Subject: slider actuator for our power recliner

We sell power recliners online and ship them boxed with the drive fitted. We need an electric slider actuator: a carriage, driven along a rail, works the chair's linkage. We expect 200,000 a year and aim at 24 dollars each, ex works.

It runs from our 29 V adapter, rated 75 W and limited to 3.5 A. It must push and pull 1,500 N over 198 mm. It should do 25 mm/s without load and a full stroke at full load within 15 seconds, for 2 minutes in every 20. With the power off, it must hold that load both ways. It should stop itself at each end within 3 mm and last 10,000 full cycles.

The chair has a fixed tongue, 10 mm thick, with a 10 mm pin. From that pin to the carriage's middle is 154 mm closed and 352 mm open. Linkage plates 25 mm wide bolt to two faces of the carriage, 90 mm apart. Each plate has an 8 mm pivot midway between two 6 mm thread-forming bolts that are 45 mm apart. The room is 500 mm long, 85 mm wide and 175 mm high. Mass is at most 2.1 kg without leads.

The adapter ends in a two-pin DIN 41529 socket, whose latch hooks over 3.5 mm lugs at the sides of the plug. The handset has a five-pin DIN 41524 plug with a grip 19 to 20 mm long. A second drive must be able to take its 29 V from this one, also by DIN 41529.

Most of our returns are plugs that shook loose in the carton, and motors burnt out by a chair jammed on a toy. Neither should happen. Lint and crumbs will fall on the unit, and an adult's finger must not reach a turning part.

We know you as a maker of furniture drives who moulds, presses, turns and winds in house. Your threads are cut, neither rolled nor moulded, and your largest press gives 63 t.

**Design reasoning**

**What the chair asks of the drive**

1. **Load cases.** A full stroke in 15 s is 13.2 mm/s, so the carriage delivers 1,500 N x 13.2 mm/s = 20 W from 75 W. There are three cases: 1,500 N running either way, 1,500 N held without power, and a stall at the adapter's 3.5 A, which gives about 2,000 N.

**A motor that fits behind the carriage**

2. **The motor stands across the screw.** Closed, the carriage's near end is only 121 mm from the pin. An inline motor of 82 mm doesn't fit there with the gearbox, and at the far end it makes the unit 526 mm long. A motor beside the rail must clear the carriage, which makes the unit about 105 mm wide. Across the screw, everything fits in 444 x 74.5 x 157 mm.

3. **A two-start worm drives a 23-tooth wheel, 11.5 to 1.** The screw is Tr14 x 8 with two starts, so 25 mm/s needs 187.5 rpm there and 2,156 rpm at the motor. A single-start 4 mm screw would have an efficiency of 0.56 against 0.71 (friction 0.08). That takes the motor far over 75 W, and its 6.1 degree lead angle still doesn't lock safely in grease. The acetal wheel is 9 mm wide. At 2.9 N m its teeth see 188 N / (9 x 1.25 x 0.65) = 26 MPa.

**Holding a sitter on two steep threads**

4. **A wrap spring brake sits on the spindle.** If grease lowers the friction to 0.05, 1,500 N turns the screw back with 1.45 N m. A plain friction brake of that torque would drag all the time and ask for 3.8 A. Instead, nearly eight turns of flat wire press outward in a hardened drum of 21 mm bore. A load that turns the screw opens the spring, which grips. The wheel's fingers push the spring's ends the other way when the motor runs, with 8 degrees of lost motion to the screw. At that low friction the spring's drag is 0.16 N m instead of 0.18, and it holds 0.16 x (e^(0.05 x 48.6) - 1) = 1.7 N m, in either direction.

**Carrying 1,500 N through a plastic gearbox**

5. **One ball bearing takes the thrust both ways, for now a 6300.** Ball bearings with bores up to 12 mm accept a steady axial load of only about a quarter of their static rating: 0.85 kN here. That is too little, so a bearing made for such thrust, such as a double-row angular contact one, must replace it. An M5 screw clamps the bearing through two sintered dogs, so no plastic lies in that clamp. At 1,500 N the M5 screw has 1,500 / 14.2 = 106 MPa without preload; its tightening torque and fatigue are still to be worked out.

6. **The gearbox splits along the screw's axis.** Bearing, drum, clevis and rail lie between two halves of PA6-GF30, without slides or pressed seats. Die-cast zinc would weigh about five times as much for the same walls, which would use up the mass limit. The clevis's flange is trapped behind the rear wall, where a pull presses with about 8 MPa. How far it bends and strains that 3 mm wall has yet to be calculated. Two steel bushes of 10.2 mm bore take the pin, and the slot is 12 mm for the 10 mm tongue.

**A rail that guides, houses and shields**

7. **The rail is an extruded channel of 6063, 17.5 x 33 mm.** The die forms the switch strip's grooves and the cap's screw ports at no extra cost. Folded steel of the same thickness would be nearly three times as heavy and need both added. Moulded keys in the gearbox lie in slots across the rail's flanges and take its pull at a hard stop.

8. **A separate guard covers the screw's other side.** Between rail and guard is a slot of 5 mm, and the guard's edges clear the carriage's 4 mm webs by 0.85 mm. A slot of 7.5 mm would also stop a 12 mm finger, but its tapered tip could touch the screw, which lies only about 5 mm behind the guard's edge.

9. **The screw's far end is free.** Extended, 251 mm of screw stand in compression. On the 9.5 mm root it buckles at about 13 kN, so an outer bearing would only add cost.

10. **Nut and carriage are one acetal piece.** A thread 32 mm long has 1,500 / (8 x pi x 12 x 2) = 2.5 MPa. A separate bronze nut would add a piece and a joint, against the cost aim.

**Stopping at the ends, and surviving a toy**

11. **Two micro switches in the rail end the stroke.** A fin under the nut trips them. Counting turns would need a processor. The boards' holes are 234 mm apart, which is the stroke plus 18 mm at each end. Diodes, not in the model yet, let a tripped drive back off and short the motor to brake it.

12. **A self-resetting 110 C cut-out stands beside the winding.** It opens when a jam has heated the motor, and the customer has nothing to replace.

**A motor for 75 W**

13. **Brushed, with ferrite magnets.** Neodymium would shrink it, but the room is there and the price isn't. The estimate is 4.6 ohm and 0.126 N m an ampere. At 1,500 N the screw takes 1.91 / 0.71 = 2.69 N m. The eased brake adds 0.18, and the worm (11.5 x 0.78) brings this to 0.32 N m at the motor, or 2.63 A with friction. The can's 2.5 mm wall carries 0.275 mWb / (2.5 x 67 mm) = 1.64 T. Blanking it takes about 40 t of the 63.

14. **The worm is cut in the motor's shaft.** Its root is 4.4 mm, which leaves no room for a bore. A 6900 bearing takes its thrust; the rear 608 floats on a wave washer.

**Leads that stay plugged in**

15. **One cable leaves the end cap for a moulded junction.** From there, leads go to the supply plug, the handset socket and a socket for the second drive. Both sockets have swinging latches, and the supply plug has lugs for the adapter's. Twist ties hold two leads in the carton.

**Making, at 200,000 a year**

- Gearbox halves, clevis, cap, carriage, cage, brush holder, bush and latches: injection moulded, with 0.5 to 2 degrees of draft on most drawn walls.
- Nut thread: chased after moulding. Lead screw and worm shaft: turned, their threads chased.
- Worm wheel: moulded blank, broached and hobbed.
- Dogs and drum: pressed and sintered; the drum is hardened and ground.
- Rail and guard: extruded and sawn; the rail is slotted and anodised.
- Can: blanked, rolled and welded. Rear shield: blanked and drawn. Front shield: die-cast, then bored.
- Junction, plug and sockets: PVC moulded over their inserts.
- Bought: bearings, magnets, laminations, commutator, brushes, switches, contacts and screws.

**Assembly and service**

1. Build the motor, with its brushes parked on pins while the rotor goes in.
2. Stack bearing, drive dog, wheel, brake and brake dog on the screw; tighten the M5 screw.
3. Slide the wired switch strip into the rail, add the carriage and run the screw into its nut.
4. Lay clevis, spindle and rail in the body. Turn the worm into mesh, then screw on and plug in the motor.
5. Fit the cover, slide in the guard and drive seven screws.
6. Lay the cable in the cap's side slot and screw the cap on.

For service, the cover comes off first. The motor's plug and both its screws are then in reach.

**Check against the brief**

- 1,500 N at 75 W: missed slightly, at about 76 W by calculation. Measure it.
- 25 mm/s without load: missed slightly. Drag leaves about 24.5, and cold magnets make it slower. Fewer turns on the armature add speed but also watts, so we ask the buyer: will 24.5 mm/s and 76 W do?
- Loaded stroke in 15 s: to be tested. By calculation it takes 13.3 s, or 14.4 s with the winding 25 K warmer, which leaves little for a hot room.
- 2 minutes in 20: to be tested. 32 W for 120 s warms copper and iron by about 26 K.
- Holding without power: missed for now. 1.7 against 1.45 N m is too thin a margin. The spring needs one more turn, which at the same drag holds 0.16 x (e^(0.05 x 54.9) - 1) = 2.3 N m.
- Stops within 3 mm: to be tested. Switch, play and run-on add up to about 2.2 mm.
- 10,000 cycles: missed for now. The bend in the brake spring's tang is the weak spot, at an estimated 950 MPa against about 1,000 in fatigue. If it breaks, the sitter sinks, so the wire must be 2 mm wide instead of 1.4, wound for the same drag: 950 x 1.4 / 2 = 665 MPa. With the added turn, drum and gearbox grow about 7 mm longer, toward the closed carriage, where 36 mm are free. Wheel, motor, thrust bearing and the rail's near end move along, so the outline of both gearbox halves, with their ribs and screws, has to be worked out anew. The 6300 is overloaded at 1,500 N and must be replaced, as point 5 says. Nut wear and the fatigue of wheel teeth and worm root aren't shown either: calculate them warm, then run all 10,000 cycles under load.
- Pin, distances and bolt pattern: met, with 10.2 mm bores, 154 and 352 mm, faces 90 mm apart, and an 8.5 mm hole midway between two of 5 mm at 45 mm.
- Room: met, with 444 x 74.5 x 157 mm including the cable sleeve.
- 2.1 kg: to be weighed. The budget is 1.6 kg, but the pieces add up to about 1.8.
- Connectors: met by DIN 41529 and 41524 contacts. Retention in a dropped carton is to be tested.
- Jamming: to be tested. At 2,000 N the 6300 is far over its 0.85 kN, one more reason to replace it. The stalled winding takes 3.5² x 4.6 = 56 W, and the cut-out must open before it passes the 155 C of class F.
- Fingers: to be tested, with an adult's and a child's test finger. The 5 mm slot stops a 12 mm finger, but the screw lies only about 5 mm behind the guard's edge, where a tapered fingertip may still touch it. A small child's finger may still pass the slot. If one touches, the slot must become narrower and the carriage's webs thinner.
- Lint: to be tested. The greased screw has no seal behind its open slot. If lint or crumbs harm the nut, the carriage needs wipers.
- Threads and press: met. Our threads are chased or tapped, and the can's blank takes about 40 t of 63.
- 24 dollars: not costed. The one-piece carriage, ferrite magnets, free screw end and plain switches serve it.

The model that follows still has the narrow brake spring and the 6300. The drive can't be released until the stronger spring, the new thrust bearing and the diodes are drawn, the open sums are done, and spring and guard have passed their tests.

design.py (build123d, millimetres) builds the pieces and their assembly, and ends with product, the parts list, where each made piece names the folder of its shop programs. Its other words: bodies: what moves as one, the first standing still; joins: how the copies of a body hold; joints: a tree, each at 0 in the pose drawn; holds_by: the pair that keeps a setting, or hand, or load; lifted: off the floor for this move; flexible: thin and springy; couples: gears, screws, belts and cables; followers: pushed along until they touch; springs: their two ends; cables: drawn only; order: each copy with the way it comes from, and how far; show: about six seconds of the product at work; stands: false if it is held, hung or bolted down; mounted: what a wall, door or bench holds; bends: pressed aside as the other moves; part_of: the larger machine; in_place: wound, tied or threaded where it sits; carries: the load of its use; yearly: how many are made in a year; spec: the ratings, loads, sizes and flows of such a product; drives: what moves each axis; tools: tool points with their payload. Part 1 of 3:

FILE: design.py
"""Slider actuator for a power recliner: 29 V, 75 W, 1500 N, 198 mm of stroke at 25 mm/s.

x runs from the clevis pin along the screw, y from the rail to the guard, z up the motor's shaft.
"""

import functools
import math

from build123d import *


STROKE, RETRACTED, THRUST, SPEED = 198, 154, 1500, 25
DRAFT, FINE_DRAFT = 1, 0.5
FIT = 0.1  # a side, where a moulding locates another piece
GATE_SINK = 0.7  # a flat on a rim that fits takes the gate's stub

# Worm drive, 11.5 to 1: 2156 rpm at the motor are 187.5 at the screw
MODULE, PRESSURE_ANGLE, HELIX_ANGLE, BACKLASH = 1.25, 20, 20, -0.3  # the acetal teeth are cut thick and the steel thread thin
WORM_STARTS, WHEEL_TEETH, CENTRES = 2, 23, 19
WORM_LEAD = WORM_STARTS * math.pi * MODULE / math.cos(math.radians(HELIX_ANGLE))
WORM_PITCH = WORM_LEAD / WORM_STARTS
WORM_PHASE = (0.75 * WHEEL_TEETH % 1 - WORM_STARTS / 4) * WORM_PITCH  # a gap faces the wheel's nearest tooth
WORM_D, WORM_ROOT_D, WORM_FROM, WORM_GAP, WORM_FLANK = 9.8, 4.4, -5.5, 1.5, 21
WHEEL_PITCH_R = WHEEL_TEETH * MODULE / math.cos(math.radians(HELIX_ANGLE)) / 2
WHEEL_W, WHEEL_RIM_D, WHEEL_HUB_D, WHEEL_WEB, WHEEL_RIBS, WHEEL_FLOAT = 9, 24, 21, 3, 12, 0.15

# Wrap spring brake on the spindle; angles are from the middle between the spring's two tangs
DOG_D, LUG_R, DOG_FLANGE, DOG_XS = 13, 8.5, 5.3, (24, 43)  # the brake dog lies between these, the drive dog from there to the bearing
KEYWAYS, LOST_MOTION = [(0, 47), (127, 21), (-127, 21)], 8  # middle and half width of each gap between the wheel's fingers
DRUM_D, DRUM_BORE, DRUM_X, DRUM_L, DRUM_EAR = 24.4, 21, 29.5, 13.6, (16, 4, 3)  # ear: reach, width, length
RING_WIRE, RING_WIRE_W, RING_PITCH, RING_TURNS, RING_FREE = 1.5, 1.4, 1.5, 8, -60  # flat wire: its depth, and its width along the axis
TANG_ANGLE, TANG_BEND, TANG_L, TANG_PLAY = KEYWAYS[0][1], 2, 1.1, 7
RING_R, RING_WRAP = (DRUM_BORE - RING_WIRE) / 2, 360 * RING_TURNS - 2 * TANG_ANGLE
RING_L = RING_PITCH * RING_WRAP / 360

# Lead screw Tr14 x 8 (P4), ISO 2904, two starts; lengths are from its shoulder
SCREW_D, SCREW_ROOT_D, LEAD, SCREW_STARTS, FLANK, THREAD_GAP = 14, 9.5, 8, 2, 15, 1.5
NUT_BORE, NUT_ROOT_D, NUT_L = 10, 14.5, 32
SCREW_L, COLLAR_L, THREAD_FROM = 316, 3, 16  # collar and run-out
JOURNAL_D, SEAT_D, FLATS, FLAT_RUN_OUT = 10, 9, 7.5, 0.3
END_SCREW, END_TAP, END_CLEAR_D = (5, 16, 11.2), (4.2, 16, 12.5), 5.5  # thread, length, head; drill, its depth, the thread's
THRUST_BEARING = (10, 35, 11, 17.5)  # 6300: bore, outside, width, inner ring
FRONT_BEARING, REAR_BEARING, K5 = (10, 22, 6, 13.8), (8, 22, 7, 12.5), 0.006  # 6900 and 608

# Gearbox
BOX_X0, BOX_X1, BOX_TOP, BOX_HALF, WALL = 16, 84, 24.5, 21, 3
MOTOR_X, MOTOR_Y = 48, -CENTRES
LOBE_Y, LOBE_R, SLANT, BOX_CORNERS, BOX_EDGE_R = -18, 32, 36, (3.5, 6, 8), 2
RIM_W, RIM_H = 1.5, 0.8  # round the rail's opening
BAND, ROOF_DROP = (-19.5, 9.5), 4.5  # the cover's flat band, and its fall to either side
COVER_SCREWS = [(20, 14), (20, -14), (36.5, 15), (36.5, -15), (78, 19.5), (78, -27), (45, -44.7)]
TAPPING_D, PILOT_D, CLEAR_D, HEAD_POCKET_D, HEAD_SEAT, BOSS_D = 3.5, 2.8, 3.9, 7.4, 14.5, 7.4
RIB, LIP_H, PILOT_DEPTHS = 2, 1.5, (19, 22, 19, 22, 19, 19, 25)
SADDLE_X, SADDLE_T, BUSH_D, BUSH_FLANGE_D = 36.5, 2.5, 20.5, 23.5
SHOULDER_X, LEAD_IN, END_PLAY = 68, 0.6, 0.2  # the load pushes the bearing against its rear rib, and its play lies in front
BEARING_X, SEAT_END = SHOULDER_X - THRUST_BEARING[2], SHOULDER_X + END_PLAY
WHEEL_ENDS = {-1: DOG_XS[0] + DOG_FLANGE + WHEEL_FLOAT - MOTOR_X, 1: BEARING_X - WHEEL_FLOAT - MOTOR_X}
NUT_PHASE = (SHOULDER_X + THREAD_FROM + LEAD / SCREW_STARTS / 2 - RETRACTED) % (LEAD / SCREW_STARTS)  # the nut's grooves take the screw's crests
SOCKET_X, SOCKET_GRIP, JAW_GAP = 71, 0.03, 0.3  # the front screws clamp rail and guard across this gap
KEY_X, KEY_W, KEY_DEPTH = 78, 3, 1.7  # a slot across each flange of the rail
MOTOR_FACE, COLLAR_R, MOUNT_R, MOUNT_ANGLES = -28, 29.8, 20, (200, 330)  # a driver reaches both screws past the spindle
MOUNTS = [(MOUNT_R * math.cos(math.radians(a)), MOUNT_R * math.sin(math.radians(a))) for a in MOUNT_ANGLES]
WIRE_R, WIRE_ANGLE = 21.5, 290  # the place of the motor's plug
HEADER, MOTOR_PLUG, HEADER_BARB = (4.4, 9.65, 9.9), (4.4, 6.85, 17.6), (0.7, 7.5)  # 3 mm pitch; heights from the card

# Clevis for a 10 mm pin
EYE_R, CLEVIS_HALF, EYE_BUSH = 15.6, 12, (12, 0.9, 4.5)
SLOT_W, SLOT_END, EYE_BUSH_Z = 12, 12.5, 6.8
POCKET_D, POCKET_R, POCKET_DEPTH, POCKET_END = 5, 10.5, 3, 14.3
LONG_POCKETS = [(2.4, 9), (7.6, 0), (2.4, -9)]
NECK_HALF, FLANGE_X, FLANGE_HALF = 9, 23.5, 17.5

# Rail, guard and end cap
RAIL_X0, RAIL_X1 = SOCKET_X + 0.3, 404
RAIL_L = RAIL_X1 - RAIL_X0
RAIL_BACK, RAIL_LIP, RAIL_HALF, RAIL_WALL, RAIL_R, RAIL_MOUTH = -21, -3.5, 16.5, 1.5, 2, 10.5
PORT_Y, PORT_Z, PORT_R = -7, 13, 3
GUARD_EDGE, GUARD_CREASE, GUARD_BACK, GUARD_HALF, GUARD_MOUTH, GUARD_CHAMFER, GUARD_WALL = 1.5, 8.2, 13.5, 14, 11.7, 1.8, 1.3  # its edges just clear the carriage's webs
CAP_SOCKET, CAP_PLATE, CAP_L, CAP_WALL = 4, 2.5, 9.5, 1.9
CAP_OUTLINE = [(-23, 18.8), (9, 18.8), (15.8, 15)]
CAP_RIBS = (-11.7, -2.3, 6.5)
CABLE_Y, CABLE_Z = -14.9, -9.3
CABLE_D, LEAD_D, WIRE_D, WIRE_PITCH = 4.5, 3.8, 2.1, 3
SLEEVE_D, SLEEVE_L, SLEEVE_FLANGE = 7.3, 24, (10, 1.2)

# Carriage
CARRIAGE_L, CARRIAGE_HALF, FACE_HALF, CARRIAGE_WALL, SLIDE_PLAY = 66, 45, 16.2, 3.3, 0.15
LIP, WRAP_Y, POCKET_FLOOR, WEB_T, NUT_R = (2.4, 2), -25, 19.4, 4, 9.5
PLATE_Y, PLATE_TIP_Y, RIB_INSET, RIB_PITCH, RIB_COUNT, THIN_RIB = -28.3, -20.3, 1.4, 10.5, 5, 2.2
VEE = [(8.6, 17.3), (16.4, 38)]
CELL_X, BOLT_X, MID_BOSS, END_BOSS = 13.4, 22.5, (15.6, 8.5), (11.2, 5)
FIN_Y, FIN_FACE, FIN_T, FIN_RAMP, FIN_RAMP_L = -14.8, -1.65, 3.4, 20, 6
FIN_FLAT = 16  # each way from the middle; it holds either switch tripped up to the hard stop

# Limit switches on their strip
STRIP_Y, STRIP_T, STRIP_W, STRIP_NOSE, GROOVE_Z = -18.2, 1, 29.7, 2, 13.4
STRIP_PLAY = RAIL_HALF - RAIL_WALL - STRIP_W / 2  # a side; the plunger's spring takes it up before the switch trips
LIMIT_BOARD = (46, 25.6, 0.8)
PAD_X, RIVETS, RIVET_D = 20, [(-15, -5), (15, -5)], 2
CABLE_TIE, CABLE_TIE_HEAD, CABLE_TIE_XS = (2.5, 0.9), (4.4, 4.4, 3.6), (95, 205, 305)
SWITCH, SWITCH_FRONT, SWITCH_PINS, SWITCH_PIN_Y = (19.8, 10.2, 6.4), 1.5, (-8.1, 0.7, 8), -10.5
PLUNGER_X, PLUNGER_R, PLUNGER_OUT, PLUNGER_TRIP, PLUNGER_TRAVEL = -2.7, 1, 1.9, 0.8, 1.9  # size V4: free at 9.2 from its holes, trips at 8.4
PLUNGER_PRESSED = PLUNGER_TRIP + STRIP_PLAY  # at either end of the stroke, with the strip in the middle of its grooves
OVERTRAVEL = FIN_FACE + SWITCH_FRONT + PLUNGER_OUT - PLUNGER_PRESSED
TRIP_X = (FIN_FLAT + (OVERTRAVEL - FIN_FLAT * math.tan(math.radians(FINE_DRAFT))) / math.tan(math.radians(FIN_RAMP))
          + PLUNGER_R * math.tan(math.radians(FIN_RAMP / 2)))
BOARD_XS = (RETRACTED - TRIP_X - PLUNGER_X, RETRACTED + STROKE + TRIP_X - PLUNGER_X)
JACKET_X = RAIL_X1 - 3
WIRE_PADS = [-CABLE_Z - WIRE_PITCH / 2, -CABLE_Z + WIRE_PITCH / 2]

# Motor; heights are from the screw's axis
CAN_D, CAN_WALL, CAN_L = 60, 2.5, 67  # the wall carries the magnets' flux from pole to pole
CAN_KEY, CAN_KEY_ANGLE = (4, 2), 20  # two notches in each rim; their angle is from the brushes and the magnets' middle
SHIELD_T, SHIELD_HUB, SPIGOT, PILOT, SHIELD_BORE = 2.5, 6, (54.8, 2), (26, 5), 18.6
CAN_TOP = MOTOR_FACE - SHIELD_T
CAN_END = CAN_TOP - CAN_L
REAR_T, CUP_DEPTH, CUP_R, DIMPLE = 1.5, 11, 1.5, (2.4, 1)
CUP_BORE, CUP_BORE_L, CUP_STOCK = REAR_BEARING[1] + 0.02, CUP_DEPTH - CUP_R, 0.15  # drawn small and bored; once plated, a G7 seat
AXIS_Z = CUP_DEPTH + REAR_T - CAN_END
TIE_R, TIE_L, TIE_ANGLE, CARD_SCREW_R = 24.1, 70, 60, 15.5
BRUSH_ANGLE = TIE_ANGLE + 90
MAGNET_BORE, MAGNET_L, MAGNET_ARC = 43, 43, 105
STACK_D, STACK_L, STACK_Z, SLOTS, SLOT_R, COIL_H = 42, 36, -88.5, 12, (10, 19), 6
MAGNET_Z = STACK_Z + STACK_L / 2
CAGE_T, CAGE_POST, CAGE_TOP, CAGE_GATE_ANGLE = 1.5, 10, MAGNET_Z - MAGNET_L / 2 - CAN_END, 150
COMMUTATOR_D, COMMUTATOR_L = 18, 10.5
SHAFT_D, SHAFT_TIP, RELIEF_Z, RELIEF_R = 10, 6.5, -10, 1.5
CARD_Z, FRONT_SEAT_Z = MOTOR_FACE - SHIELD_HUB, MOTOR_FACE - FRONT_BEARING[2] / 2
REAR_SHOULDER = CAN_END - REAR_T  # the rear bearing floats on a wave washer, 1 short of its cup's corner
WAVE_WASHER = (21, 17, 0.2, 2)  # outside, bore, thickness, fitted height
SHAFT_END = REAR_SHOULDER - REAR_BEARING[2] - 0.5
CLIP_T, CLIP_GROOVE, SNAP_GROOVE, SNAP_W = 1, (9.6, 1.1), (22.7, 1.1), 1.75  # DIN 471 on the shaft, SB 22 in the shield
CLIP_GROOVE_ZS = (FRONT_SEAT_Z - CLIP_GROOVE[1], FRONT_SEAT_Z + FRONT_BEARING[2])
CARD_D, CARD_T, PIGTAIL_PAD = 53, 1.6, (17, 7.5)
CUT_OUT, CUT_OUT_R, CUT_OUT_ANGLE, CUT_OUT_PINS = (3.1, 6.5, 15), 23.5, -72, 3.6  # it stands beside the winding's head
BRUSH, HOLDER_WALL, HOLDER_R, HOLDER_SEAT = (10, 5, 5.8), 1.5, 26.5, 4
PARK_X, PARK_SLOT, PARK_LIFT = 12.5, 1.2, 1  # a pin through holder and brush holds it back by this much while the rotor goes in
HOLDER_H = HOLDER_WALL + BRUSH[2] + 2 * FIT
SPRING_D, SPRING_WIRE, SPRING_FREE = 4.4, 0.35, 12
SPRING_X = COMMUTATOR_D / 2 + BRUSH[0]
SPRING_L = HOLDER_R - HOLDER_WALL - SPRING_X

# Harness; a connector's lengths are from its cable end
JUNCTION, JUNCTION_STUB, JUNCTION_RELIEF, JUNCTION_PINS = (40, 26, 11), (5, 16, 8), (9.5, 8.6), (14.5, 10.6)
JUNCTION_PINS_X = -2
SPLICE_BOARD = (28, 19, 1.6)
BRANCH_Y = (4.2, 0.3, -4)
TWO_PIN, PLUG_L, PLUG_LUG, LUG_D, LUG_H = (11.5, 9), 26, 20.5, 3.5, 2.4
ROUND_PIN, FLAT_PIN, PIN_Y, PIN_TAIL = (1.5, 6), (1.4, 4.5, 7.5), (2, -1.5), 14  # DIN 41529
SOCKET_L, SOCKET_PIVOT, SOCKET_PIVOT_D, SOCKET_INSERT, INSERT_PROUD = 29.5, 15, 4.2, (18, 8, 6), 0.2
DIN, DIN_PIVOT, DIN_PIVOT_D, DIN_RELIEF, DIN_INSERT = (31, 17.8, 16.6), 10, 6, (16, 10.5), (14.4, 26, 0.8)  # DIN 41524
LATCH_T, LATCH_PLAY, EYE_GRIP, LATCH_LIP = 1.5, 0.2, 0.22, 2.5
SOCKET_LATCH, DIN_LATCH = (24.5, 6, 9.4, 0.6), (44, 11.5, 14, 4.2)  # reach from the pivot, start of the web, ear, corner
LATCH_RIB = (-15, -4.5, 1.8, 0.4)  # on the two-pin latch's cheeks: from, to, width, height
NUB_X, NUB_L, NUB_Z, NUB_CATCH, NUB_RAMP = -17, 4, 2.4, 0.7, 35  # the handset latch's snap
MARKER, TIE_WIRE = (5.3, 9), 1.2

UP = (Align.CENTER, Align.CENTER, Align.MIN)
DOWN = (Align.CENTER, Align.CENTER, Align.MAX)


def tan(degrees):
    return math.tan(math.radians(degrees))


def polar(radius, degrees):
    return radius * math.cos(math.radians(degrees)), radius * math.sin(math.radians(degrees))


def both_sides(half):
    """An outline from its half on one side of the sketch's first axis."""
    return half + [(u, -v) for u, v in reversed(half) if v]


def corners(x0, x1, y0, y1):
    return [(x0, y0), (x1, y0), (x1, y1), (x0, y1)]


def drafted(part, height, angle=DRAFT, mode=Mode.ADD):
    """Extrudes the part's open sketch; its walls lean in by angle as they leave the sketch's plane."""
    plane = part.pending_face_planes[0]
    solids = []
    for prism in extrude(amount=height, mode=Mode.PRIVATE).solids():
        walls = [f for f in prism.faces() if abs(f.normal_at().dot(plane.z_dir)) < 0.5]
        solids.append(prism.draft(walls, plane, angle if height > 0 else -angle))
    add(solids, mode=mode)


def turned(profile):
    """A profile of (radius, z) revolved about z."""
    with BuildPart() as part:
        with BuildSketch(Plane.YZ):
            Polygon(*profile, align=None)
        revolve(axis=Axis.Z)
    return part.part


def tube(outside, bore, length):
    return turned(corners(bore / 2, outside / 2, 0, length))


def sector(radius, middle, half):
    with BuildSketch() as wedge:
        with BuildLine():
            arc = CenterArc((0, 0), radius, middle - half, 2 * half)
            Polyline(arc @ 1, (0, 0), arc @ 0)
        make_face()
    return wedge.sketch


def groove_turn(floor_r, mouth_r, floor_w, flank, lead):
    """One turn of a right-handed trapezoidal groove, starting on +x at z = 0."""
    mouth = floor_w / 2 + abs(mouth_r - floor_r) * tan(flank)
    with BuildPart() as groove:
        with BuildLine():
            Helix(lead, lead, floor_r)
        with BuildSketch(Plane.XZ):
            Polygon((floor_r, -floor_w / 2), (mouth_r, -mouth), (mouth_r, mouth), (floor_r, floor_w / 2), align=None)
        sweep(is_frenet=True)
    return groove.part


# Gearbox


def gearbox_outline(inset=0):
    tangent = Vector(MOTOR_X, LOBE_Y) + polar(LOBE_R, SLANT - 90)
    turns = [(BOX_X0, BOX_TOP), (BOX_X1, BOX_TOP), (BOX_X1, tangent.Y + (BOX_X1 - tangent.X) * tan(SLANT))]
    with BuildSketch() as outline:
        with BuildLine():
            Polyline((BOX_X0, LOBE_Y), *turns, tangent)
            ThreePointArc(tangent, (MOTOR_X, LOBE_Y - LOBE_R), (BOX_X0, LOBE_Y))
        make_face()
        for turn, radius in zip(turns, BOX_CORNERS):
            fillet(outline.vertices().sort_by_distance(turn)[0], radius)
        if inset:
            offset(amount=-inset)
    return outline.sketch


def cover_form(inset):
    """The cover's outside, or with the wall as inset its inside."""
    top, low, high = BOX_HALF - inset, LOBE_Y - LOBE_R - 1, BOX_TOP + 1
    with BuildPart() as form:
        with BuildSketch():
            add(gearbox_outline(inset))
        drafted(form, BOX_HALF + 1)
        with BuildSketch(Plane.YZ) as roof:
            Polygon((low, -1), (high, -1), (high, top - ROOF_DROP), (BAND[1], top), (BAND[0], top), (low, top - ROOF_DROP), align=None)
            fillet(roof.vertices().group_by(Axis.Y)[-1], 12 - inset)
        extrude(amount=BOX_X1 + 1, mode=Mode.INTERSECT)
        if not inset:
            fillet([e for e in form.edges() if e.bounding_box().min.Z > 1 and not (e.length > 60 and e.center().Y < 20)], BOX_EDGE_R)
    return form.part


def body_form(inset):
    """The body's outside, blended into the motor's collar, or with the wall as inset its inside"""
    back, face, collar = inset - BOX_HALF, MOTOR_FACE + inset, COLLAR_R - inset
    cup_r, cup_top = PILOT[0] / 2 + 2.5, MOTOR_FACE + PILOT[1] + 2.5
    well = [(collar + 2.8, back), (collar + 0.1, back - 3), (collar, face), (cup_r + 0.1, face), (cup_r, cup_top), (0, cup_top)]
    blend = [(collar + 3.5, back), (collar - 1, back - 4.5), (0, back - 4.5)]
    with BuildPart() as form:
        with BuildSketch():
            add(gearbox_outline(inset))
        drafted(form, MOTOR_FACE - 1)
        with BuildSketch(Plane((MOTOR_X, MOTOR_Y, 0), x_dir=(0, 1, 0), z_dir=(1, 0, 0))) as floor:
            Polygon((0, 1), (70, 1), (70, back), *(well if inset else blend), align=None)
            if not inset:
                fillet(floor.vertices().sort_by_distance(blend[0])[0], 5)
        revolve(axis=Axis((MOTOR_X, MOTOR_Y, 0), (0, 0, 1)), mode=Mode.INTERSECT)
        if not inset:
            plan = gearbox_outline().wire()
            fillet([e for e in form.edges() if e.bounding_box().max.Z < -1 and plan.distance_to(((e @ 0.4).X, (e @ 0.4).Y)) < 0.5], 1.5)
            with BuildSketch(Plane((MOTOR_X, MOTOR_Y, face))):
                Circle(collar)
            drafted(form, back - face, -DRAFT)
    return form.part


def gearbox_room(side):
    """The hollow of the cover (side 1) or the body (-1), between its ribs and bosses"""
    seat_r, cheek, stop = THRUST_BEARING[1] / 2, NECK_HALF + FIT + RIB + 0.2, FLANGE_X + FIT + SADDLE_T
    (rear_x, rear_y), (_, saddle_y), (front_x, _) = COVER_SCREWS[0:5:2]
    ribs = [corners(FLANGE_X + FIT, stop, -cheek, cheek)]  # takes the clevis's push
    for s in (1, -1):
        ribs += [corners(BOX_X0, stop, s * (NECK_HALF + FIT), s * cheek), corners(BOX_X0, FLANGE_X - FIT, s * (cheek - 1), s * rear_y)]
        ribs += [corners(rear_x, SADDLE_X, s * saddle_y - RIB / 2, s * saddle_y + RIB / 2)]
    ribs += [corners(SADDLE_X - SADDLE_T / 2, SADDLE_X + SADDLE_T / 2, -saddle_y, BOX_TOP), corners(DRUM_X + 0.5, DRUM_X + DRUM_L - 0.5, -RIB / 2, RIB / 2)]
    ribs += [corners(BEARING_X - WALL, BEARING_X, -seat_r - 1.8, BOX_TOP), corners(SEAT_END, SOCKET_X + 0.3, RAIL_BACK - RIB, BOX_TOP)]
    cradle = [-seat_r - 0.8, -7, 7, seat_r + 0.8]
    ribs += [corners(BEARING_X - 1, SEAT_END + 1, y - RIB / 2, y + RIB / 2) for y in cradle]
    rail_y = (RAIL_BACK + RAIL_LIP) / 2
    rail_ribs = [(RAIL_BACK - RIB, RAIL_BACK + 0.5), (rail_y - RIB / 2, rail_y + RIB / 2), (RAIL_LIP - 0.5, RAIL_LIP + 1.7),
                 (GUARD_EDGE - 1.3, GUARD_EDGE + 0.5), (GUARD_BACK, GUARD_BACK + 2.7)]
    ribs += [corners(SOCKET_X, BOX_X1, *span) for span in rail_ribs] + [corners(KEY_X - KEY_W / 2, KEY_X + KEY_W / 2, RAIL_BACK, RAIL_LIP)]
    ribs += [corners(front_x - 2.5, BOX_X1, GUARD_BACK + 1, BOX_TOP), corners(front_x - 2.5, BOX_X1, COVER_SCREWS[5][1], RAIL_BACK - 1)]
    with BuildPart() as room:
        add(cover_form(WALL) if side > 0 else body_form(WALL))
        with BuildSketch():
            for rib in ribs:
                Polygon(*rib, align=None)
        drafted(room, -side * MOTOR_FACE, -FINE_DRAFT, Mode.SUBTRACT)
        with BuildSketch(), Locations(COVER_SCREWS):
            Circle(BOSS_D / 2)
        drafted(room, -side * MOTOR_FACE, -FINE_DRAFT, Mode.SUBTRACT)
        if side > 0:
            with BuildSketch(Plane.XY.offset(HEAD_SEAT - RIB)), Locations(COVER_SCREWS):
                Circle(HEAD_POCKET_D / 2 + 1.4)
            drafted(room, BOX_HALF, -DRAFT, Mode.SUBTRACT)
    return room.part


def rail_socket(lean, play):
    """The opening that takes rail and guard, with a lug in each slot between them."""
    return both_sides([
        (RAIL_BACK - play - lean, 0), (RAIL_BACK - play, RAIL_HALF + play), (RAIL_LIP + play, RAIL_HALF + play),
        (RAIL_LIP + 0.3, NUT_R), (GUARD_EDGE - 0.3, NUT_R), (GUARD_EDGE - play, GUARD_MOUTH + play), (GUARD_CREASE, GUARD_HALF + play),
        (GUARD_BACK - GUARD_CHAMFER + play, GUARD_HALF + play), (GUARD_BACK + play, GUARD_HALF - GUARD_CHAMFER), (GUARD_BACK + play + lean, 0)])


def gearbox_rim(side):
    """One half of the raised frame round the rail's opening."""
    with BuildPart() as rim:
        with BuildSketch():
            Polygon(*corners(BOX_X1 - RIB, BOX_X1 + RIM_H, RAIL_BACK - RIM_W, GUARD_BACK + RIM_W + 0.3), align=None)
        drafted(rim, side * (RAIL_HALF + RIM_W))
    return rim.part


@functools.cache
def gearbox_seats():
    """What both halves close round: clevis neck, hub bush, brake drum, 6300 bearing, rail and guard."""
    seat_r, drum_r = THRUST_BEARING[1] / 2, DRUM_D / 2 + FIT / 2
    ear_r, ear_w, ear_l = DRUM_EAR
    bores = [(FLANGE_X - FIT, FLANGE_X + 4, BUSH_D / 2), (DRUM_X - FIT, DRUM_X + DRUM_L, drum_r), (BEARING_X, SEAT_END, seat_r)]
    with BuildPart() as seats:
        with BuildSketch(Plane.YZ.offset(SHOULDER_X)):
            Polygon(*rail_socket(0.3, -SOCKET_GRIP), align=None)
        extrude(amount=BOX_X1 + 2 - SHOULDER_X)
        with BuildSketch(Plane.YZ.offset(BOX_X1 + RIM_H - 1)):  # lead-in for the guard
            Polygon(*[p for p in rail_socket(0.3, -SOCKET_GRIP) if p[0] > 0], align=None)
        drafted(seats, 1.1, -20)
        with BuildSketch():
            Polygon(*corners(SOCKET_X, BOX_X1 + 5, -30, 30), align=None)
        drafted(seats, BOX_HALF, mode=Mode.INTERSECT)
        with BuildSketch(Plane.XZ.offset(-RAIL_LIP - 1)), Locations((KEY_X, RAIL_HALF - RAIL_WALL)):  # the key that takes the rail's pull
            w = (KEY_W - FIT) / 2
            Polygon((0.4 - w, 0), (w - 0.4, 0), (w, 0.3), (w + 0.03, RIB), (-w - 0.03, RIB), (-w, 0.3), align=None)
        extrude(amount=RAIL_LIP - RAIL_BACK + 2, mode=Mode.SUBTRACT)
        with BuildSketch():
            Polygon(*corners(BOX_X0 - 1, BOX_X0 + WALL + 1, -NECK_HALF - FIT, NECK_HALF + FIT), align=None)
        drafted(seats, CLEVIS_HALF + FIT)
        with BuildSketch():
            Polygon(*corners(DRUM_X - FIT, DRUM_X + ear_l + FIT, -ear_r - 0.5, ear_r + 0.5), align=None)
        drafted(seats, ear_w / 2 + FIT / 2, FINE_DRAFT)
        for x0, x1, radius in bores[1:]:
            with BuildSketch():
                Polygon(*corners(x0 - LEAD_IN, x1 + LEAD_IN, -radius - LEAD_IN, radius + LEAD_IN), align=None)
            drafted(seats, 2 * LEAD_IN, 30)
        mirror(about=Plane.XY)
        for x0, x1, radius in [*bores, (BEARING_X - 4, SOCKET_X + 0.7, seat_r - 3.4)]:
            with BuildSketch(Plane.YZ.offset(x0)):
                Circle(radius)
            extrude(amount=x1 - x0)
    return seats.part


def gearbox_lip(play):
    """The plan of the lap that keeps the grease in"""
    with BuildSketch() as lip:
        add(gearbox_outline(WALL / 2 - play))
        add(gearbox_outline(WALL + play), mode=Mode.SUBTRACT)
        Polygon(*corners(0, FLANGE_X, -17.5 + play, 17.5 - play), align=None, mode=Mode.SUBTRACT)
        Polygon(*corners(BOX_X1 - 9 + play, BOX_X1, -60, 30), align=None, mode=Mode.SUBTRACT)
        with Locations(COVER_SCREWS[6]):
            Rectangle(6 - 2 * play, 12, mode=Mode.SUBTRACT)
    return lip.sketch


@functools.cache
def cover_skin():
    """The cover before it is hollowed, with its screw pockets."""
    with BuildPart() as skin:
        add([cover_form(0), gearbox_rim(1)])
        with BuildSketch(Plane.XY.offset(HEAD_SEAT)):
            with Locations(COVER_SCREWS[2:]):
                Circle(HEAD_POCKET_D / 2)
            for x, y in COVER_SCREWS[:2]:
                SlotCenterPoint((x - 5, y), (x, y), HEAD_POCKET_D)
        drafted(skin, 10, -DRAFT, Mode.SUBTRACT)
        with BuildSketch(), Locations(COVER_SCREWS):
            Circle(CLEAR_D / 2)
        drafted(skin, BOX_HALF, -FINE_DRAFT, Mode.SUBTRACT)
    return skin.part


@functools.cache
def body_skin():
    """The body before it is hollowed, with the motor's register and the holes of that face"""
    with BuildPart() as skin:
        add([body_form(0), gearbox_rim(-1)])
        face = Plane((MOTOR_X, MOTOR_Y, MOTOR_FACE))
        with BuildSketch(face):
            Circle(PILOT[0] / 2 + FIT)
        drafted(skin, PILOT[1] + FIT, FINE_DRAFT, Mode.SUBTRACT)
        with BuildSketch(face):
            Circle(SHAFT_D / 2 + 0.5)
        extrude(amount=PILOT[1] + 2.5, mode=Mode.SUBTRACT)
        with BuildSketch(face):
            with Locations(MOUNTS):
                Circle(4.5 / 2)
            with PolarLocations(WIRE_R - 1, 1, WIRE_ANGLE):
                RectangleRounded(HEADER[0] + 3.6, HEADER[1] + 2, 1)
        extrude(amount=WALL, mode=Mode.SUBTRACT)
    return skin.part


def make_gearbox_cover():
    with BuildPart() as cover:
        add(cover_skin())
        add(gearbox_room(1), mode=Mode.SUBTRACT)
        add(gearbox_seats(), mode=Mode.SUBTRACT)
        extrude(gearbox_lip(0.15), LIP_H + 0.2, dir=(0, 0, 1), mode=Mode.SUBTRACT)
        with BuildSketch():
            Polygon(*corners(SOCKET_X + 1, BOX_X1 + 2, LOBE_Y - LOBE_R, BOX_TOP + 1), align=None)
        extrude(amount=JAW_GAP, mode=Mode.SUBTRACT)
    return cover.part


def make_gearbox_body():
    with BuildPart() as body:
        add(body_skin())
        add(gearbox_room(-1), mode=Mode.SUBTRACT)
        add(gearbox_seats(), mode=Mode.SUBTRACT)
        extrude(gearbox_lip(0), LIP_H, dir=(0, 0, 1))
        with BuildSketch():  # notch for the motor's leads
            Polygon(*corners(BEARING_X + 1.5, SOCKET_X + 1, RAIL_BACK - 3, -11.5), align=None)
        drafted(body, -13, mode=Mode.SUBTRACT)
        r = PILOT_D / 2 + 0.06
        for place, depth in zip(COVER_SCREWS, PILOT_DEPTHS):
            with Locations(place):
                add(turned([(0, 0), (r + 0.5, 0), (r, -0.8), (r - depth * tan(FINE_DRAFT), -depth), (0, -depth)]), mode=Mode.SUBTRACT)
    return body.part


def make_clevis():
    with BuildPart() as clevis:
        with BuildSketch():
            Circle(EYE_R)
            Polygon(*corners(0, BOX_X0 - FIT, -EYE_R, EYE_R), align=None)
        drafted(clevis, CLEVIS_HALF)
        fillet(clevis.edges().group_by(Axis.Z)[-1].sort_by(Axis.X)[:-1], 0.8)
        with BuildSketch():  # neck and flange
            Polygon(*corners(SLOT_END, FLANGE_X, -NECK_HALF, NECK_HALF), align=None)
        drafted(clevis, CLEVIS_HALF)
        with BuildSketch():
            Polygon(*corners(BOX_X0 + WALL, FLANGE_X, -NECK_HALF, NECK_HALF), align=None)
        drafted(clevis, FLANGE_HALF)
        chamfer(clevis.edges().group_by(Axis.Z)[-1], 0.5)
        with BuildSketch(Plane.XY.offset(CLEVIS_HALF)):
            with Locations([polar(POCKET_R, a) for a in (120, 180, 240)]):
                Circle(POCKET_D / 2)
            for x, y in LONG_POCKETS:
                with Locations((x + POCKET_D / 2, y)):
                    Circle(POCKET_D / 2)
                    Rectangle(POCKET_END - x - POCKET_D / 2, POCKET_D, align=(Align.MIN, Align.CENTER))
        drafted(clevis, -POCKET_DEPTH, mode=Mode.SUBTRACT)
        r = EYE_BUSH[0] / 2 - EYE_BUSH[1]
        add(turned([(0, 0), (r, 0), (r, CLEVIS_HALF - 0.3), (r + 0.3, CLEVIS_HALF), (0, CLEVIS_HALF)]), mode=Mode.SUBTRACT)
        with Locations((0, 0, EYE_BUSH_Z)):  # moulded in between two lips
            add(make_eye_bush(), mode=Mode.SUBTRACT)
        mirror(about=Plane.XY)
        add([clevis_slot(2 * EYE_R), clevis_core(EYE_R)], mode=Mode.SUBTRACT)
    return clevis.part


def clevis_slot(reach):
    with BuildPart() as slot:
        with BuildSketch(Plane.YZ.offset(SLOT_END)):
            Rectangle(2 * EYE_R + 1, SLOT_W)
        drafted(slot, -reach, -FINE_DRAFT)
    return slot.part


def clevis_core(reach):
    """The hollow of the clevis's neck"""
    with BuildPart() as core:
        with BuildSketch(Plane.YZ.offset(BOX_X0 + 0.5)):
            RectangleRounded(12.6, 17, 2)
        drafted(core, reach, -DRAFT)
    return core.part


def make_eye_bush():
    d, wall, length = EYE_BUSH
    with BuildPart() as bush:
        Cylinder(d / 2, length, align=UP)
        Hole(d / 2 - wall)
    return bush.part


# Rail


def rail_section():
    inner, floor = RAIL_HALF - RAIL_WALL, RAIL_BACK + RAIL_WALL
    groove_top = STRIP_Y + STRIP_T + 0.3
    with BuildSketch() as section:
        Polygon((RAIL_BACK, 0), (RAIL_BACK, RAIL_HALF), (RAIL_LIP, RAIL_HALF), (RAIL_LIP, RAIL_MOUTH), (PORT_Y, RAIL_MOUTH), (PORT_Y, inner),
                (groove_top + 1.2, inner), (groove_top + 1.2, GROOVE_Z), (groove_top, GROOVE_Z), (groove_top, inner),
                (STRIP_Y, inner), (STRIP_Y, GROOVE_Z), (floor, GROOVE_Z), (floor, 0), align=None)  # the strip's groove
        fillet(section.vertices().sort_by_distance((RAIL_BACK, RAIL_HALF))[0], RAIL_R)
        fillet(section.vertices().group_by(Axis.X)[-1], 0.8)
        with Locations((PORT_Y, PORT_Z)):  # screw port, open over 60 degrees
            Circle(PORT_R)
            Circle(PILOT_D / 2, mode=Mode.SUBTRACT)
            Rectangle(PORT_R + 1, PILOT_D / 2, rotation=215, align=(Align.MIN, Align.CENTER), mode=Mode.SUBTRACT)
        mirror(about=Plane.XZ)
    return section.sketch


def make_rail():
    with BuildPart() as rail:
        extrude(Plane.YZ * rail_section(), RAIL_L, dir=(1, 0, 0))
        with Locations([(KEY_X - RAIL_X0, 0, z) for z in (RAIL_HALF, -RAIL_HALF)]):
            Box(KEY_W, -3 * RAIL_BACK, 2 * KEY_DEPTH, mode=Mode.SUBTRACT)
    return rail.part


def guard_section():
    t, c = GUARD_WALL, GUARD_CHAMFER
    outside = [(GUARD_BACK, GUARD_HALF - c), (GUARD_BACK - c, GUARD_HALF), (GUARD_CREASE, GUARD_HALF), (GUARD_EDGE, GUARD_MOUTH)]
    inside = [(GUARD_EDGE, GUARD_MOUTH - t - 0.2), (GUARD_CREASE + 0.3, GUARD_HALF - t), (GUARD_BACK - c - 0.5, GUARD_HALF - t), (GUARD_BACK - t, GUARD_HALF - c - 0.5)]
    with BuildSketch() as section:
        Polygon(*both_sides(outside + inside), align=None)
        fillet(section.vertices(), 0.4)
    return section.sketch


def make_screw_guard():
    with BuildPart() as guard:
        extrude(Plane.YZ * guard_section(), RAIL_L, dir=(1, 0, 0))
    return guard.part


def cap_outline(inset=0):
    with BuildSketch() as outline:
        Polygon(*both_sides(CAP_OUTLINE), align=None)
        fillet(outline.vertices(), 3.2)
        if inset:
            offset(amount=-inset)
    return outline.sketch


@functools.cache
def cap_skin():
    """The end cap with its ribbed face and its holes, before the socket is sunk; x = 0 is the rail's end."""
    with BuildPart() as skin:
        with BuildSketch(Plane.YZ.offset(-CAP_SOCKET)):
            add(cap_outline())
        drafted(skin, CAP_L)
        fillet(skin.edges().group_by(Axis.X)[-1], 0.8)
        with BuildSketch(Plane.YZ.offset(CAP_L - CAP_SOCKET)):
            add(cap_outline(CAP_WALL))
            with Locations([(y, 0) for y in CAP_RIBS[1:]]):
                Rectangle(1.4, 40, mode=Mode.SUBTRACT)
            Rectangle(50, 1.4, mode=Mode.SUBTRACT)
            Polygon(*corners(CAP_RIBS[0] - 0.7, CAP_RIBS[0] + 0.7, CABLE_Z, 20), align=None, mode=Mode.SUBTRACT)
            for z in (-9, 9):
                Polygon(*corners(CAP_RIBS[1], 20, z - 0.7, z + 0.7), align=None, mode=Mode.SUBTRACT)
            SlotCenterPoint((CABLE_Y - 5, CABLE_Z), (CABLE_Y, CABLE_Z), SLEEVE_D + 3.4, mode=Mode.SUBTRACT)
        drafted(skin, CAP_PLATE + CAP_SOCKET - CAP_L, mode=Mode.SUBTRACT)
        with BuildSketch(Plane.YZ):
            with Locations((PORT_Y, PORT_Z), (PORT_Y, -PORT_Z)):
                Circle(CLEAR_D / 2)
            with Locations((CABLE_Y, CABLE_Z)):
                Circle(SLEEVE_D / 2 + FIT)
        drafted(skin, CAP_L, -FINE_DRAFT, Mode.SUBTRACT)
        with BuildSketch(Plane.YZ.offset(-CAP_SOCKET)), Locations((CABLE_Y, CABLE_Z)):  # the finished harness is laid in from the side
            Rectangle(2 * SLEEVE_D, CABLE_D + FIT, align=(Align.MAX, Align.CENTER))
        drafted(skin, CAP_L, -FINE_DRAFT, Mode.SUBTRACT)
    return skin.part


def make_end_cap():
    with BuildPart() as cap:
        add(cap_skin())
        with BuildSketch(Plane.YZ):
            Polygon(*[p for p in rail_socket(0, FIT) if p[1]], align=None)
            with Locations([((RAIL_LIP + GUARD_EDGE) / 2, z) for z in (-13.8, 13.8)]):
                RectangleRounded(1.9, 5.6, 0.6)
        drafted(cap, -CAP_SOCKET, -2 * DRAFT, Mode.SUBTRACT)
        with BuildSketch(Plane.YZ), Locations((CABLE_Y, CABLE_Z)):  # for the sleeve's flange
            Circle(SLEEVE_FLANGE[0] / 2 + FIT)
        extrude(amount=SLEEVE_FLANGE[1], mode=Mode.SUBTRACT)
    return cap.part


def make_cable_sleeve():
    flange_r, flange_t = SLEEVE_FLANGE[0] / 2, SLEEVE_FLANGE[1]
    r = SLEEVE_D / 2
    with BuildPart() as sleeve:
        add(turned([(0, 0), (flange_r, 0), (flange_r, flange_t), (r, flange_t), (r - 0.25, SLEEVE_L), (0, SLEEVE_L)]))
        fillet(sleeve.edges().group_by(Axis.Z)[-1], 0.5)
        with BuildSketch(), Locations((flange_r, 0)):  # the gate's flat
            Rectangle(2 * GATE_SINK, 2 * flange_r)
        extrude(amount=flange_t, mode=Mode.SUBTRACT)
        Hole(CABLE_D / 2)  # moulded onto the cable, whose pull the flange takes
    return sleeve.part


# Carriage


def carriage_pockets():
    """The cells between the bosses and radial ribs of one face; their floor follows the vee."""
    half_l, half_w = CARRIAGE_L / 2 - CARRIAGE_WALL, FACE_HALF - CARRIAGE_WALL
    spokes = [((0, 0), (CELL_X, half_w + 0.8)), ((BOLT_X, 0), (CELL_X, half_w + 0.4)), ((BOLT_X, 0), (half_l - 0.2, half_w))]
    with BuildPart() as pockets:
        with BuildSketch(Plane.XY.offset(CARRIAGE_HALF)):
            Polygon(*corners(THIN_RIB / 2, half_l, CARRIAGE_WALL / 2, half_w), align=None)
            Circle(MID_BOSS[0] / 2, mode=Mode.SUBTRACT)
            with Locations((BOLT_X, 0)):
                Circle(END_BOSS[0] / 2, mode=Mode.SUBTRACT)
            with Locations((CELL_X, 0)):
                Rectangle(THIN_RIB, 2 * FACE_HALF, mode=Mode.SUBTRACT)
            for hub, corner in spokes:
                SlotCenterPoint((Vector(hub) + corner) / 2, corner, THIN_RIB - 0.3, mode=Mode.SUBTRACT)
        drafted(pockets, POCKET_FLOOR - CARRIAGE_HALF, FINE_DRAFT)
        (y0, z0), (y1, z1) = VEE
        split(bisect_by=Plane((0, y0 - THIN_RIB, z0), z_dir=(0, z0 - z1, y1 - y0)))
        with BuildSketch(Plane.XY.offset(CARRIAGE_HALF)):
            add([Pos(0, 0, -CARRIAGE_HALF) * f.mirror(Plane.XZ) for f in pockets.faces().group_by(Axis.Z)[-1]])
        drafted(pockets, POCKET_FLOOR - CARRIAGE_HALF, FINE_DRAFT)
        mirror(about=Plane.YZ)
    return pockets.part


def rail_way(way, reach):
    """The rail's outline with its sliding play, which grows from the carriage's middle to its end."""
    with BuildPart() as room:
        with BuildSketch(Plane.YZ) as section:
            half = RAIL_HALF + SLIDE_PLAY
            Polygon(*corners(RAIL_BACK - SLIDE_PLAY, RAIL_LIP + SLIDE_PLAY, -half, half), align=None)
            fillet(section.vertices().group_by(Axis.X)[0], RAIL_R)
            fillet(section.vertices().group_by(Axis.X)[-1], 0.8)
        drafted(room, way * reach, -FINE_DRAFT)
    return room.part


def carriage_channel(way, reach):
    """The rail's way through one half of the carriage, round the nut and the switch fin."""
    with BuildPart() as fin:
        with BuildSketch(Plane.YZ):
            Polygon(*corners(FIN_Y, -NUT_R / 2, FIN_FACE - FIN_T, FIN_FACE), align=None)
        drafted(fin, way * (FIN_FLAT + FIN_RAMP_L), FINE_DRAFT)
        split(bisect_by=Plane((way * FIN_FLAT, 0, FIN_FACE - FIN_FLAT * tan(FINE_DRAFT)), z_dir=(-way * tan(FIN_RAMP), 0, -1)))
    with BuildPart() as channel:
        add(rail_way(way, reach))
        add(nut_boss(), mode=Mode.SUBTRACT)
        add(fin.part, mode=Mode.SUBTRACT)
    return channel.part


def nut_boss():
    end = NUT_R - CARRIAGE_L * tan(FINE_DRAFT)
    return Rot(0, 90, 0) * turned([(0, -CARRIAGE_L), (end, -CARRIAGE_L), (NUT_R, 0), (end, CARRIAGE_L), (0, CARRIAGE_L)])


def carriage_vee(reach):
    """The opening between the two wings, in which the guard lies."""
    web = RAIL_LIP + SLIDE_PLAY + WEB_T
    (y0, z0), (y1, z1) = VEE
    mouth = z1 + (z1 - z0) / (y1 - y0)
    with BuildPart() as vee:
        with BuildSketch(Plane.YZ):
            Polygon(*both_sides([(web, RAIL_HALF), (y0, z0), (y1 + 1, mouth), (reach, mouth + reach * tan(3))]), align=None)
        extrude(amount=CARRIAGE_L / 2 + 5, both=True)
        add(nut_boss(), mode=Mode.SUBTRACT)
    return vee.part


def nut_bore(mouth_d, inner_d):
    """The plain bore of the nut, at the gearbox end, and the clear bore beyond it."""
    x0, clear = -CARRIAGE_L / 2, NUT_ROOT_D / 2 + 0.15
    return Rot(0, 90, 0) * turned([(0, x0 - 1), (clear, x0 - 1), (clear, x0), (mouth_d / 2, x0 + 1), (inner_d / 2, x0 + NUT_L - 1),
                                   (clear, x0 + NUT_L), (clear + 0.35, 1 - x0), (0, 1 - x0)])


@functools.cache
def carriage_block():
    """The carriage as moulded, without the nut's bore."""
    half_l, lean = CARRIAGE_L / 2, CARRIAGE_HALF * tan(FINE_DRAFT)
    top = CARRIAGE_HALF + LIP[1]
    with BuildPart() as bay:  # the open side, between the end plates
        with BuildSketch(Plane.XY.offset(CARRIAGE_HALF)):
            Polygon(*corners(CARRIAGE_WALL - half_l, half_l - CARRIAGE_WALL, PLATE_Y - 5, -FACE_HALF), align=None)
        drafted(bay, -CARRIAGE_HALF, FINE_DRAFT)
        with BuildSketch():
            Polygon(*corners(-CARRIAGE_L, CARRIAGE_L, WRAP_Y, 0), align=None)
        drafted(bay, POCKET_FLOOR, DRAFT, Mode.SUBTRACT)
    with BuildPart() as block:
        with BuildSketch(Plane.YZ):
            Polygon((PLATE_Y, 0), (FACE_HALF + lean, 0), (FACE_HALF - 0.05, top), (FACE_HALF - LIP[0] + 0.1, top), (FACE_HALF - LIP[0], CARRIAGE_HALF),
                    (PLATE_TIP_Y, CARRIAGE_HALF), (PLATE_Y + 0.4, POCKET_FLOOR), align=None)
        extrude(amount=half_l + lean, both=True)
        draft(block.faces().filter_by(Axis.X), Plane.XY, FINE_DRAFT)
        fillet([e for e in block.edges() if e.bounding_box().size.Z > 2 * LIP[1]], 1.2)
        add(bay.part, mode=Mode.SUBTRACT)
        with BuildPart(mode=Mode.PRIVATE) as rib:
            for y, z in ((PLATE_Y, 0), (PLATE_Y + 0.4, POCKET_FLOOR), (PLATE_TIP_Y, CARRIAGE_HALF)):
                half_t = THIN_RIB / 2 + (CARRIAGE_HALF - z) * tan(FINE_DRAFT)
                with BuildSketch(Plane.XY.offset(z)) as section:
                    Polygon(*corners(-half_t, half_t, y + RIB_INSET, 1 - FACE_HALF), align=None)
                    fillet(section.vertices().group_by(Axis.Y)[0], 0.9)
            loft(ruled=True)
        with GridLocations(RIB_PITCH, 0, RIB_COUNT, 1):
            add(rib.part)
        add(carriage_pockets(), mode=Mode.SUBTRACT)
        with BuildSketch(Plane.XY.offset(CARRIAGE_HALF)):  # for an 8 mm pivot and two 6 mm thread-forming bolts
            Circle(MID_BOSS[1] / 2)
            with GridLocations(2 * BOLT_X, 0, 2, 1):
                Circle(END_BOSS[1] / 2)
        drafted(block, POCKET_FLOOR - CARRIAGE_HALF, FINE_DRAFT, Mode.SUBTRACT)
        mirror(about=Plane.XY)
        add(carriage_vee(2 * FACE_HALF), mode=Mode.SUBTRACT)
        for way in (1, -1):
            add(carriage_channel(way, half_l + 1), mode=Mode.SUBTRACT)
    return block.part


def make_carriage():
    pitch = LEAD / SCREW_STARTS
    with BuildPart() as carriage:
        add(carriage_block())
        add(nut_bore(NUT_BORE, NUT_BORE), mode=Mode.SUBTRACT)
        groove = Rot(0, 90, 0) * groove_turn(NUT_ROOT_D / 2, NUT_BORE / 2 - 0.3, THREAD_GAP, FLANK, LEAD)
        with Locations([(NUT_PHASE + k * pitch, 0, 0) for k in range(-11, 1)]):  # chased after moulding, as no core unscrews here
            add(groove, mode=Mode.SUBTRACT)
    return carriage.part


# Spindle


def screw_profile():
    """The lead screw's turned outline, from the tapped end to the free one; z = 0 is the bearing's shoulder."""
    end, bearing = DOG_XS[0] + DOG_FLANGE + 0.5 - SHOULDER_X, BEARING_X + FLAT_RUN_OUT - SHOULDER_X
    seat, journal, crest, root = SEAT_D / 2 - 0.02, (JOURNAL_D + K5) / 2, SCREW_D / 2, SCREW_ROOT_D / 2 - 0.05
    return [(seat - 0.5, end), (seat, end + 0.5), (seat, bearing), (journal, bearing + 0.8), (journal, 0), (crest, 0), (crest, COLLAR_L),
            (root, COLLAR_L), (root, THREAD_FROM), (crest, THREAD_FROM), (crest, SCREW_L - 1.5), (root, SCREW_L)]

def make_lead_screw():
    profile, pitch = screw_profile(), LEAD / SCREW_STARTS
    end, tap_r, (drill, deep, tapped) = profile[0][1], END_SCREW[0] / 2, END_TAP
    hole = [(0, end + deep), (drill / 2, end + deep - drill / 2 * tan(31)), (drill / 2, end + tapped), (tap_r, end + tapped), (tap_r, end)]
    groove = groove_turn(SCREW_ROOT_D / 2, SCREW_D / 2 + 0.3, THREAD_GAP, FLANK, LEAD)
    with BuildPart() as screw:
        add(turned([*hole, *profile, (0, SCREW_L)]))
        with BuildSketch(Plane.XY.offset(BEARING_X - SHOULDER_X + FLAT_RUN_OUT)), GridLocations(0, FLATS + 2, 1, 2):  # flats for the two dogs
            Rectangle(JOURNAL_D, 2)
        extrude(amount=end, mode=Mode.SUBTRACT)
        with Locations([(0, 0, z) for z in range(THREAD_FROM - LEAD, SCREW_L + 2, int(pitch))]):
            add(groove, mode=Mode.SUBTRACT)
    return screw.part


def dog_bore():
    with BuildSketch() as bore:
        Circle(SEAT_D / 2 + 0.02)
        Rectangle(2 * SEAT_D, FLATS + 0.06, mode=Mode.INTERSECT)
    return bore.sketch


def drive_dog_outline():
    with BuildSketch() as outline:
        Circle(DOG_D / 2)
        add([sector(LUG_R, middle, half - LOST_MOTION) for middle, half in KEYWAYS])
    return outline.sketch


def make_drive_dog():
    """The wheel's fingers take it along by its three lugs, once they have eased the spring"""
    with BuildPart() as dog:
        with BuildSketch():
            add(drive_dog_outline())
            add(dog_bore(), mode=Mode.SUBTRACT)
        extrude(amount=BEARING_X - DOG_XS[1])
    return dog.part


def brake_dog_outline():
    """The barrel and its lug, whose flanks lie flat against the spring's tangs."""
    flank = TANG_BEND + RING_WIRE / 2
    with BuildSketch() as outline:
        Polygon(*both_sides([tuple(Vector(r, -flank).rotate(Axis.Z, TANG_ANGLE - TANG_PLAY))[:2] for r in (SEAT_D / 2, LUG_R + 1)]), align=None)
        Circle(LUG_R, mode=Mode.INTERSECT)
        Circle(DOG_D / 2)
    return outline.sketch


def make_brake_dog():
    """Turned by the load, its lug opens the spring against the drum. Its flange is the spindle's rear journal"""
    with BuildPart() as dog:
        Cylinder(LUG_R, DOG_FLANGE, align=UP)
        with BuildSketch(Plane.XY.offset(DOG_FLANGE)):
            add(brake_dog_outline())
            add(dog_bore(), mode=Mode.SUBTRACT)
        extrude(amount=DOG_XS[1] - DOG_XS[0] - DOG_FLANGE)
        with Locations(Rot(180, 0, 0)):
            CounterSinkHole(END_CLEAR_D / 2, END_SCREW[2] / 2, DOG_FLANGE, 90)
    return dog.part


def drum_outline():
    with BuildSketch() as outline:
        Circle(DRUM_D / 2)
        Rectangle(DRUM_EAR[1], 2 * DRUM_EAR[0])
        fillet([v for v in outline.vertices() if abs(v.Y) > 1], 0.6)
    return outline.sketch


def drum_blank(stock):
    r = DRUM_BORE / 2
    with BuildPart() as drum:
        Cylinder(DRUM_D / 2, DRUM_L, align=UP)
        extrude(drum_outline(), DRUM_EAR[2], dir=(0, 0, 1))
        Hole(r - stock)
        add(turned([(0, 0), (r + 0.5, 0), (r + 0.2, 0.3), (0, 0.3)]), mode=Mode.SUBTRACT)
    return drum.part


def make_brake_drum():
    """Its two ears lie between the gearbox's halves"""
    return drum_blank(0)


def make_brake_ring_spring():
    """At a friction of 0.05 it drags with 0.16 N m, and so holds 1.7 N m, where the rated load returns 1.45: too thin a margin"""
    with BuildPart() as ring:
        with BuildSketch(Plane.YZ), Locations((RING_R, RING_L / 2)):
            Rectangle(RING_WIRE, RING_L + RING_WIRE_W)
        revolve(axis=Axis.Z)
        for root, sense in ((Plane.XY, -1), (Plane.XY.offset(RING_L).rotated((0, 0, RING_WRAP)), 1)):
            with BuildLine(root) as tang:
                FilletPolyline((RING_R - 0.02, 0), (RING_R - 0.02, sense * TANG_BEND), (RING_R - TANG_BEND - TANG_L, sense * TANG_BEND), radius=TANG_BEND - 0.05)
            path = tang.wire()
            with BuildSketch(Plane(path @ 0, x_dir=root.x_dir, z_dir=path % 0)):
                Rectangle(RING_WIRE - 0.02, RING_WIRE_W - 0.02)
            sweep(path=path)
    return ring.part


def wheel_bore(stock=0):
    with BuildSketch() as bore:
        Circle(DOG_D / 2 + 0.05 - stock)
        add([sector(LUG_R + 0.4 - stock, middle, half - math.degrees(2 * stock / DOG_D)) for middle, half in KEYWAYS])
    return bore.sketch


def wheel_blank(radius):
    """The worm wheel and its three fingers, before its bore is broached and its teeth are hobbed; z = 0 is the middle of its face."""
    with BuildPart() as blank:
        for way, end in WHEEL_ENDS.items():
            with BuildSketch():
                Circle(radius)
            drafted(blank, way * WHEEL_W / 2, FINE_DRAFT)
            with BuildSketch(Plane.XY.offset(way * WHEEL_W / 2)):
                Circle(WHEEL_RIM_D / 2)
                Circle(WHEEL_HUB_D / 2, mode=Mode.SUBTRACT)
                with PolarLocations(0, WHEEL_RIBS // 2, angular_range=180):
                    Rectangle(2 * radius, 1.6, mode=Mode.SUBTRACT)
            drafted(blank, way * (WHEEL_WEB - WHEEL_W) / 2, mode=Mode.SUBTRACT)
            with BuildSketch():
                Circle(LUG_R)
            drafted(blank, end, FINE_DRAFT)
            with BuildSketch():
                add(wheel_bore(0.2))
            drafted(blank, end, -FINE_DRAFT, Mode.SUBTRACT)
    return blank.part


def make_worm_wheel():
    across = math.atan(tan(PRESSURE_ANGLE) / math.cos(math.radians(HELIX_ANGLE)))
    base, root, tip = WHEEL_PITCH_R * math.cos(across), WHEEL_PITCH_R - 1.25 * MODULE, WHEEL_PITCH_R + MODULE
    twist = math.degrees(WHEEL_W * tan(HELIX_ANGLE) / WHEEL_PITCH_R)

    def half_tooth(r):
        roll = math.acos(min(base / r, 1))
        return math.degrees(math.pi / 2 / WHEEL_TEETH - BACKLASH / 2 / WHEEL_PITCH_R + math.tan(across) - across - math.tan(roll) + roll)

    radii = [root + (tip - root) * k / 6 for k in range(7)]
    with BuildSketch(Plane.XY.offset(-WHEEL_W / 2)) as teeth:
        with BuildLine():
            for k in range(WHEEL_TEETH):
                middle, following = (n * 360 / WHEEL_TEETH - twist / 2 for n in (k, k + 1))
                rising = Spline(*[polar(r, middle - half_tooth(r)) for r in radii])
                falling = Spline(*[polar(r, middle + half_tooth(r)) for r in radii])
                RadiusArc(rising @ 1, falling @ 1, -tip)
                RadiusArc(falling @ 0, polar(root, following - half_tooth(root)), -root)
        make_face()
        Circle(root - 1, mode=Mode.SUBTRACT)
    with BuildPart() as wheel:
        add(wheel_blank(root - 0.5))
        extrude(wheel_bore(), MOTOR_X, both=True, mode=Mode.SUBTRACT)  # straight, so the fingers bear along their length
        add(Solid.extrude_linear_with_rotation(teeth.sketch.face(), (0, 0, -WHEEL_W / 2), (0, 0, WHEEL_W), twist))
    return wheel.part


def make_hub_bush():
    """It lies in the rib behind the clevis, and its flange keeps the spring in the drum"""
    bore, neck, length = LUG_R + FIT, SADDLE_T + FIT, DRUM_X - FLANGE_X - 3 * FIT
    return turned([(bore + 0.3, 0), (BUSH_D / 2, 0), (BUSH_D / 2, neck), (BUSH_FLANGE_D / 2, neck), (BUSH_FLANGE_D / 2, length),
                   (bore + 0.3, length), (bore, length - 0.3), (bore, 0.3)])


# Motor


def shaft_profile():
    """The worm shaft's turned outline, from its rear end to its tip; z = 0 is where the worm meets the wheel."""
    rear, body, front, worm, neck = (REAR_BEARING[0] + K5) / 2, SHAFT_D / 2 + 0.02, (FRONT_BEARING[0] + K5) / 2, WORM_D / 2, WORM_ROOT_D / 2 - 0.03
    return [(rear - 0.5, SHAFT_END), (rear, SHAFT_END + 0.5), (rear, REAR_SHOULDER), (body - 0.3, REAR_SHOULDER), (body, REAR_SHOULDER + 0.8),
            (body, CARD_Z), (front, CARD_Z + 0.5), (front, RELIEF_Z - 0.6), (front - 0.4, RELIEF_Z), (neck, RELIEF_Z), (neck, WORM_FROM),
            (worm, WORM_FROM), (worm, SHAFT_TIP - 1.2), (neck, SHAFT_TIP)]


def make_worm_shaft():
    groove = groove_turn(WORM_ROOT_D / 2, WORM_D / 2 + 0.2, WORM_GAP, WORM_FLANK, WORM_LEAD)
    with BuildPart() as thread:
        with Locations([(0, 0, WORM_PHASE + k * WORM_PITCH) for k in range(-4, 3)]):
            add(groove)
        split(bisect_by=Plane.XY.offset((RELIEF_Z + WORM_FROM) / 2))
    with BuildPart() as shaft:
        with BuildSketch(Plane.YZ) as section:
            Polygon((0, SHAFT_END), *shaft_profile(), (0, SHAFT_TIP), align=None)
            fillet([section.vertices().sort_by_distance((WORM_ROOT_D / 2, z))[0] for z in (RELIEF_Z, WORM_FROM)], RELIEF_R)
            for z in CLIP_GROOVE_ZS:
                Polygon(*corners(CLIP_GROOVE[0] / 2, SHAFT_D, z, z + CLIP_GROOVE[1]), align=None, mode=Mode.SUBTRACT)
        revolve(axis=Axis.Z)
        add(thread.part, mode=Mode.SUBTRACT)
    return shaft.part
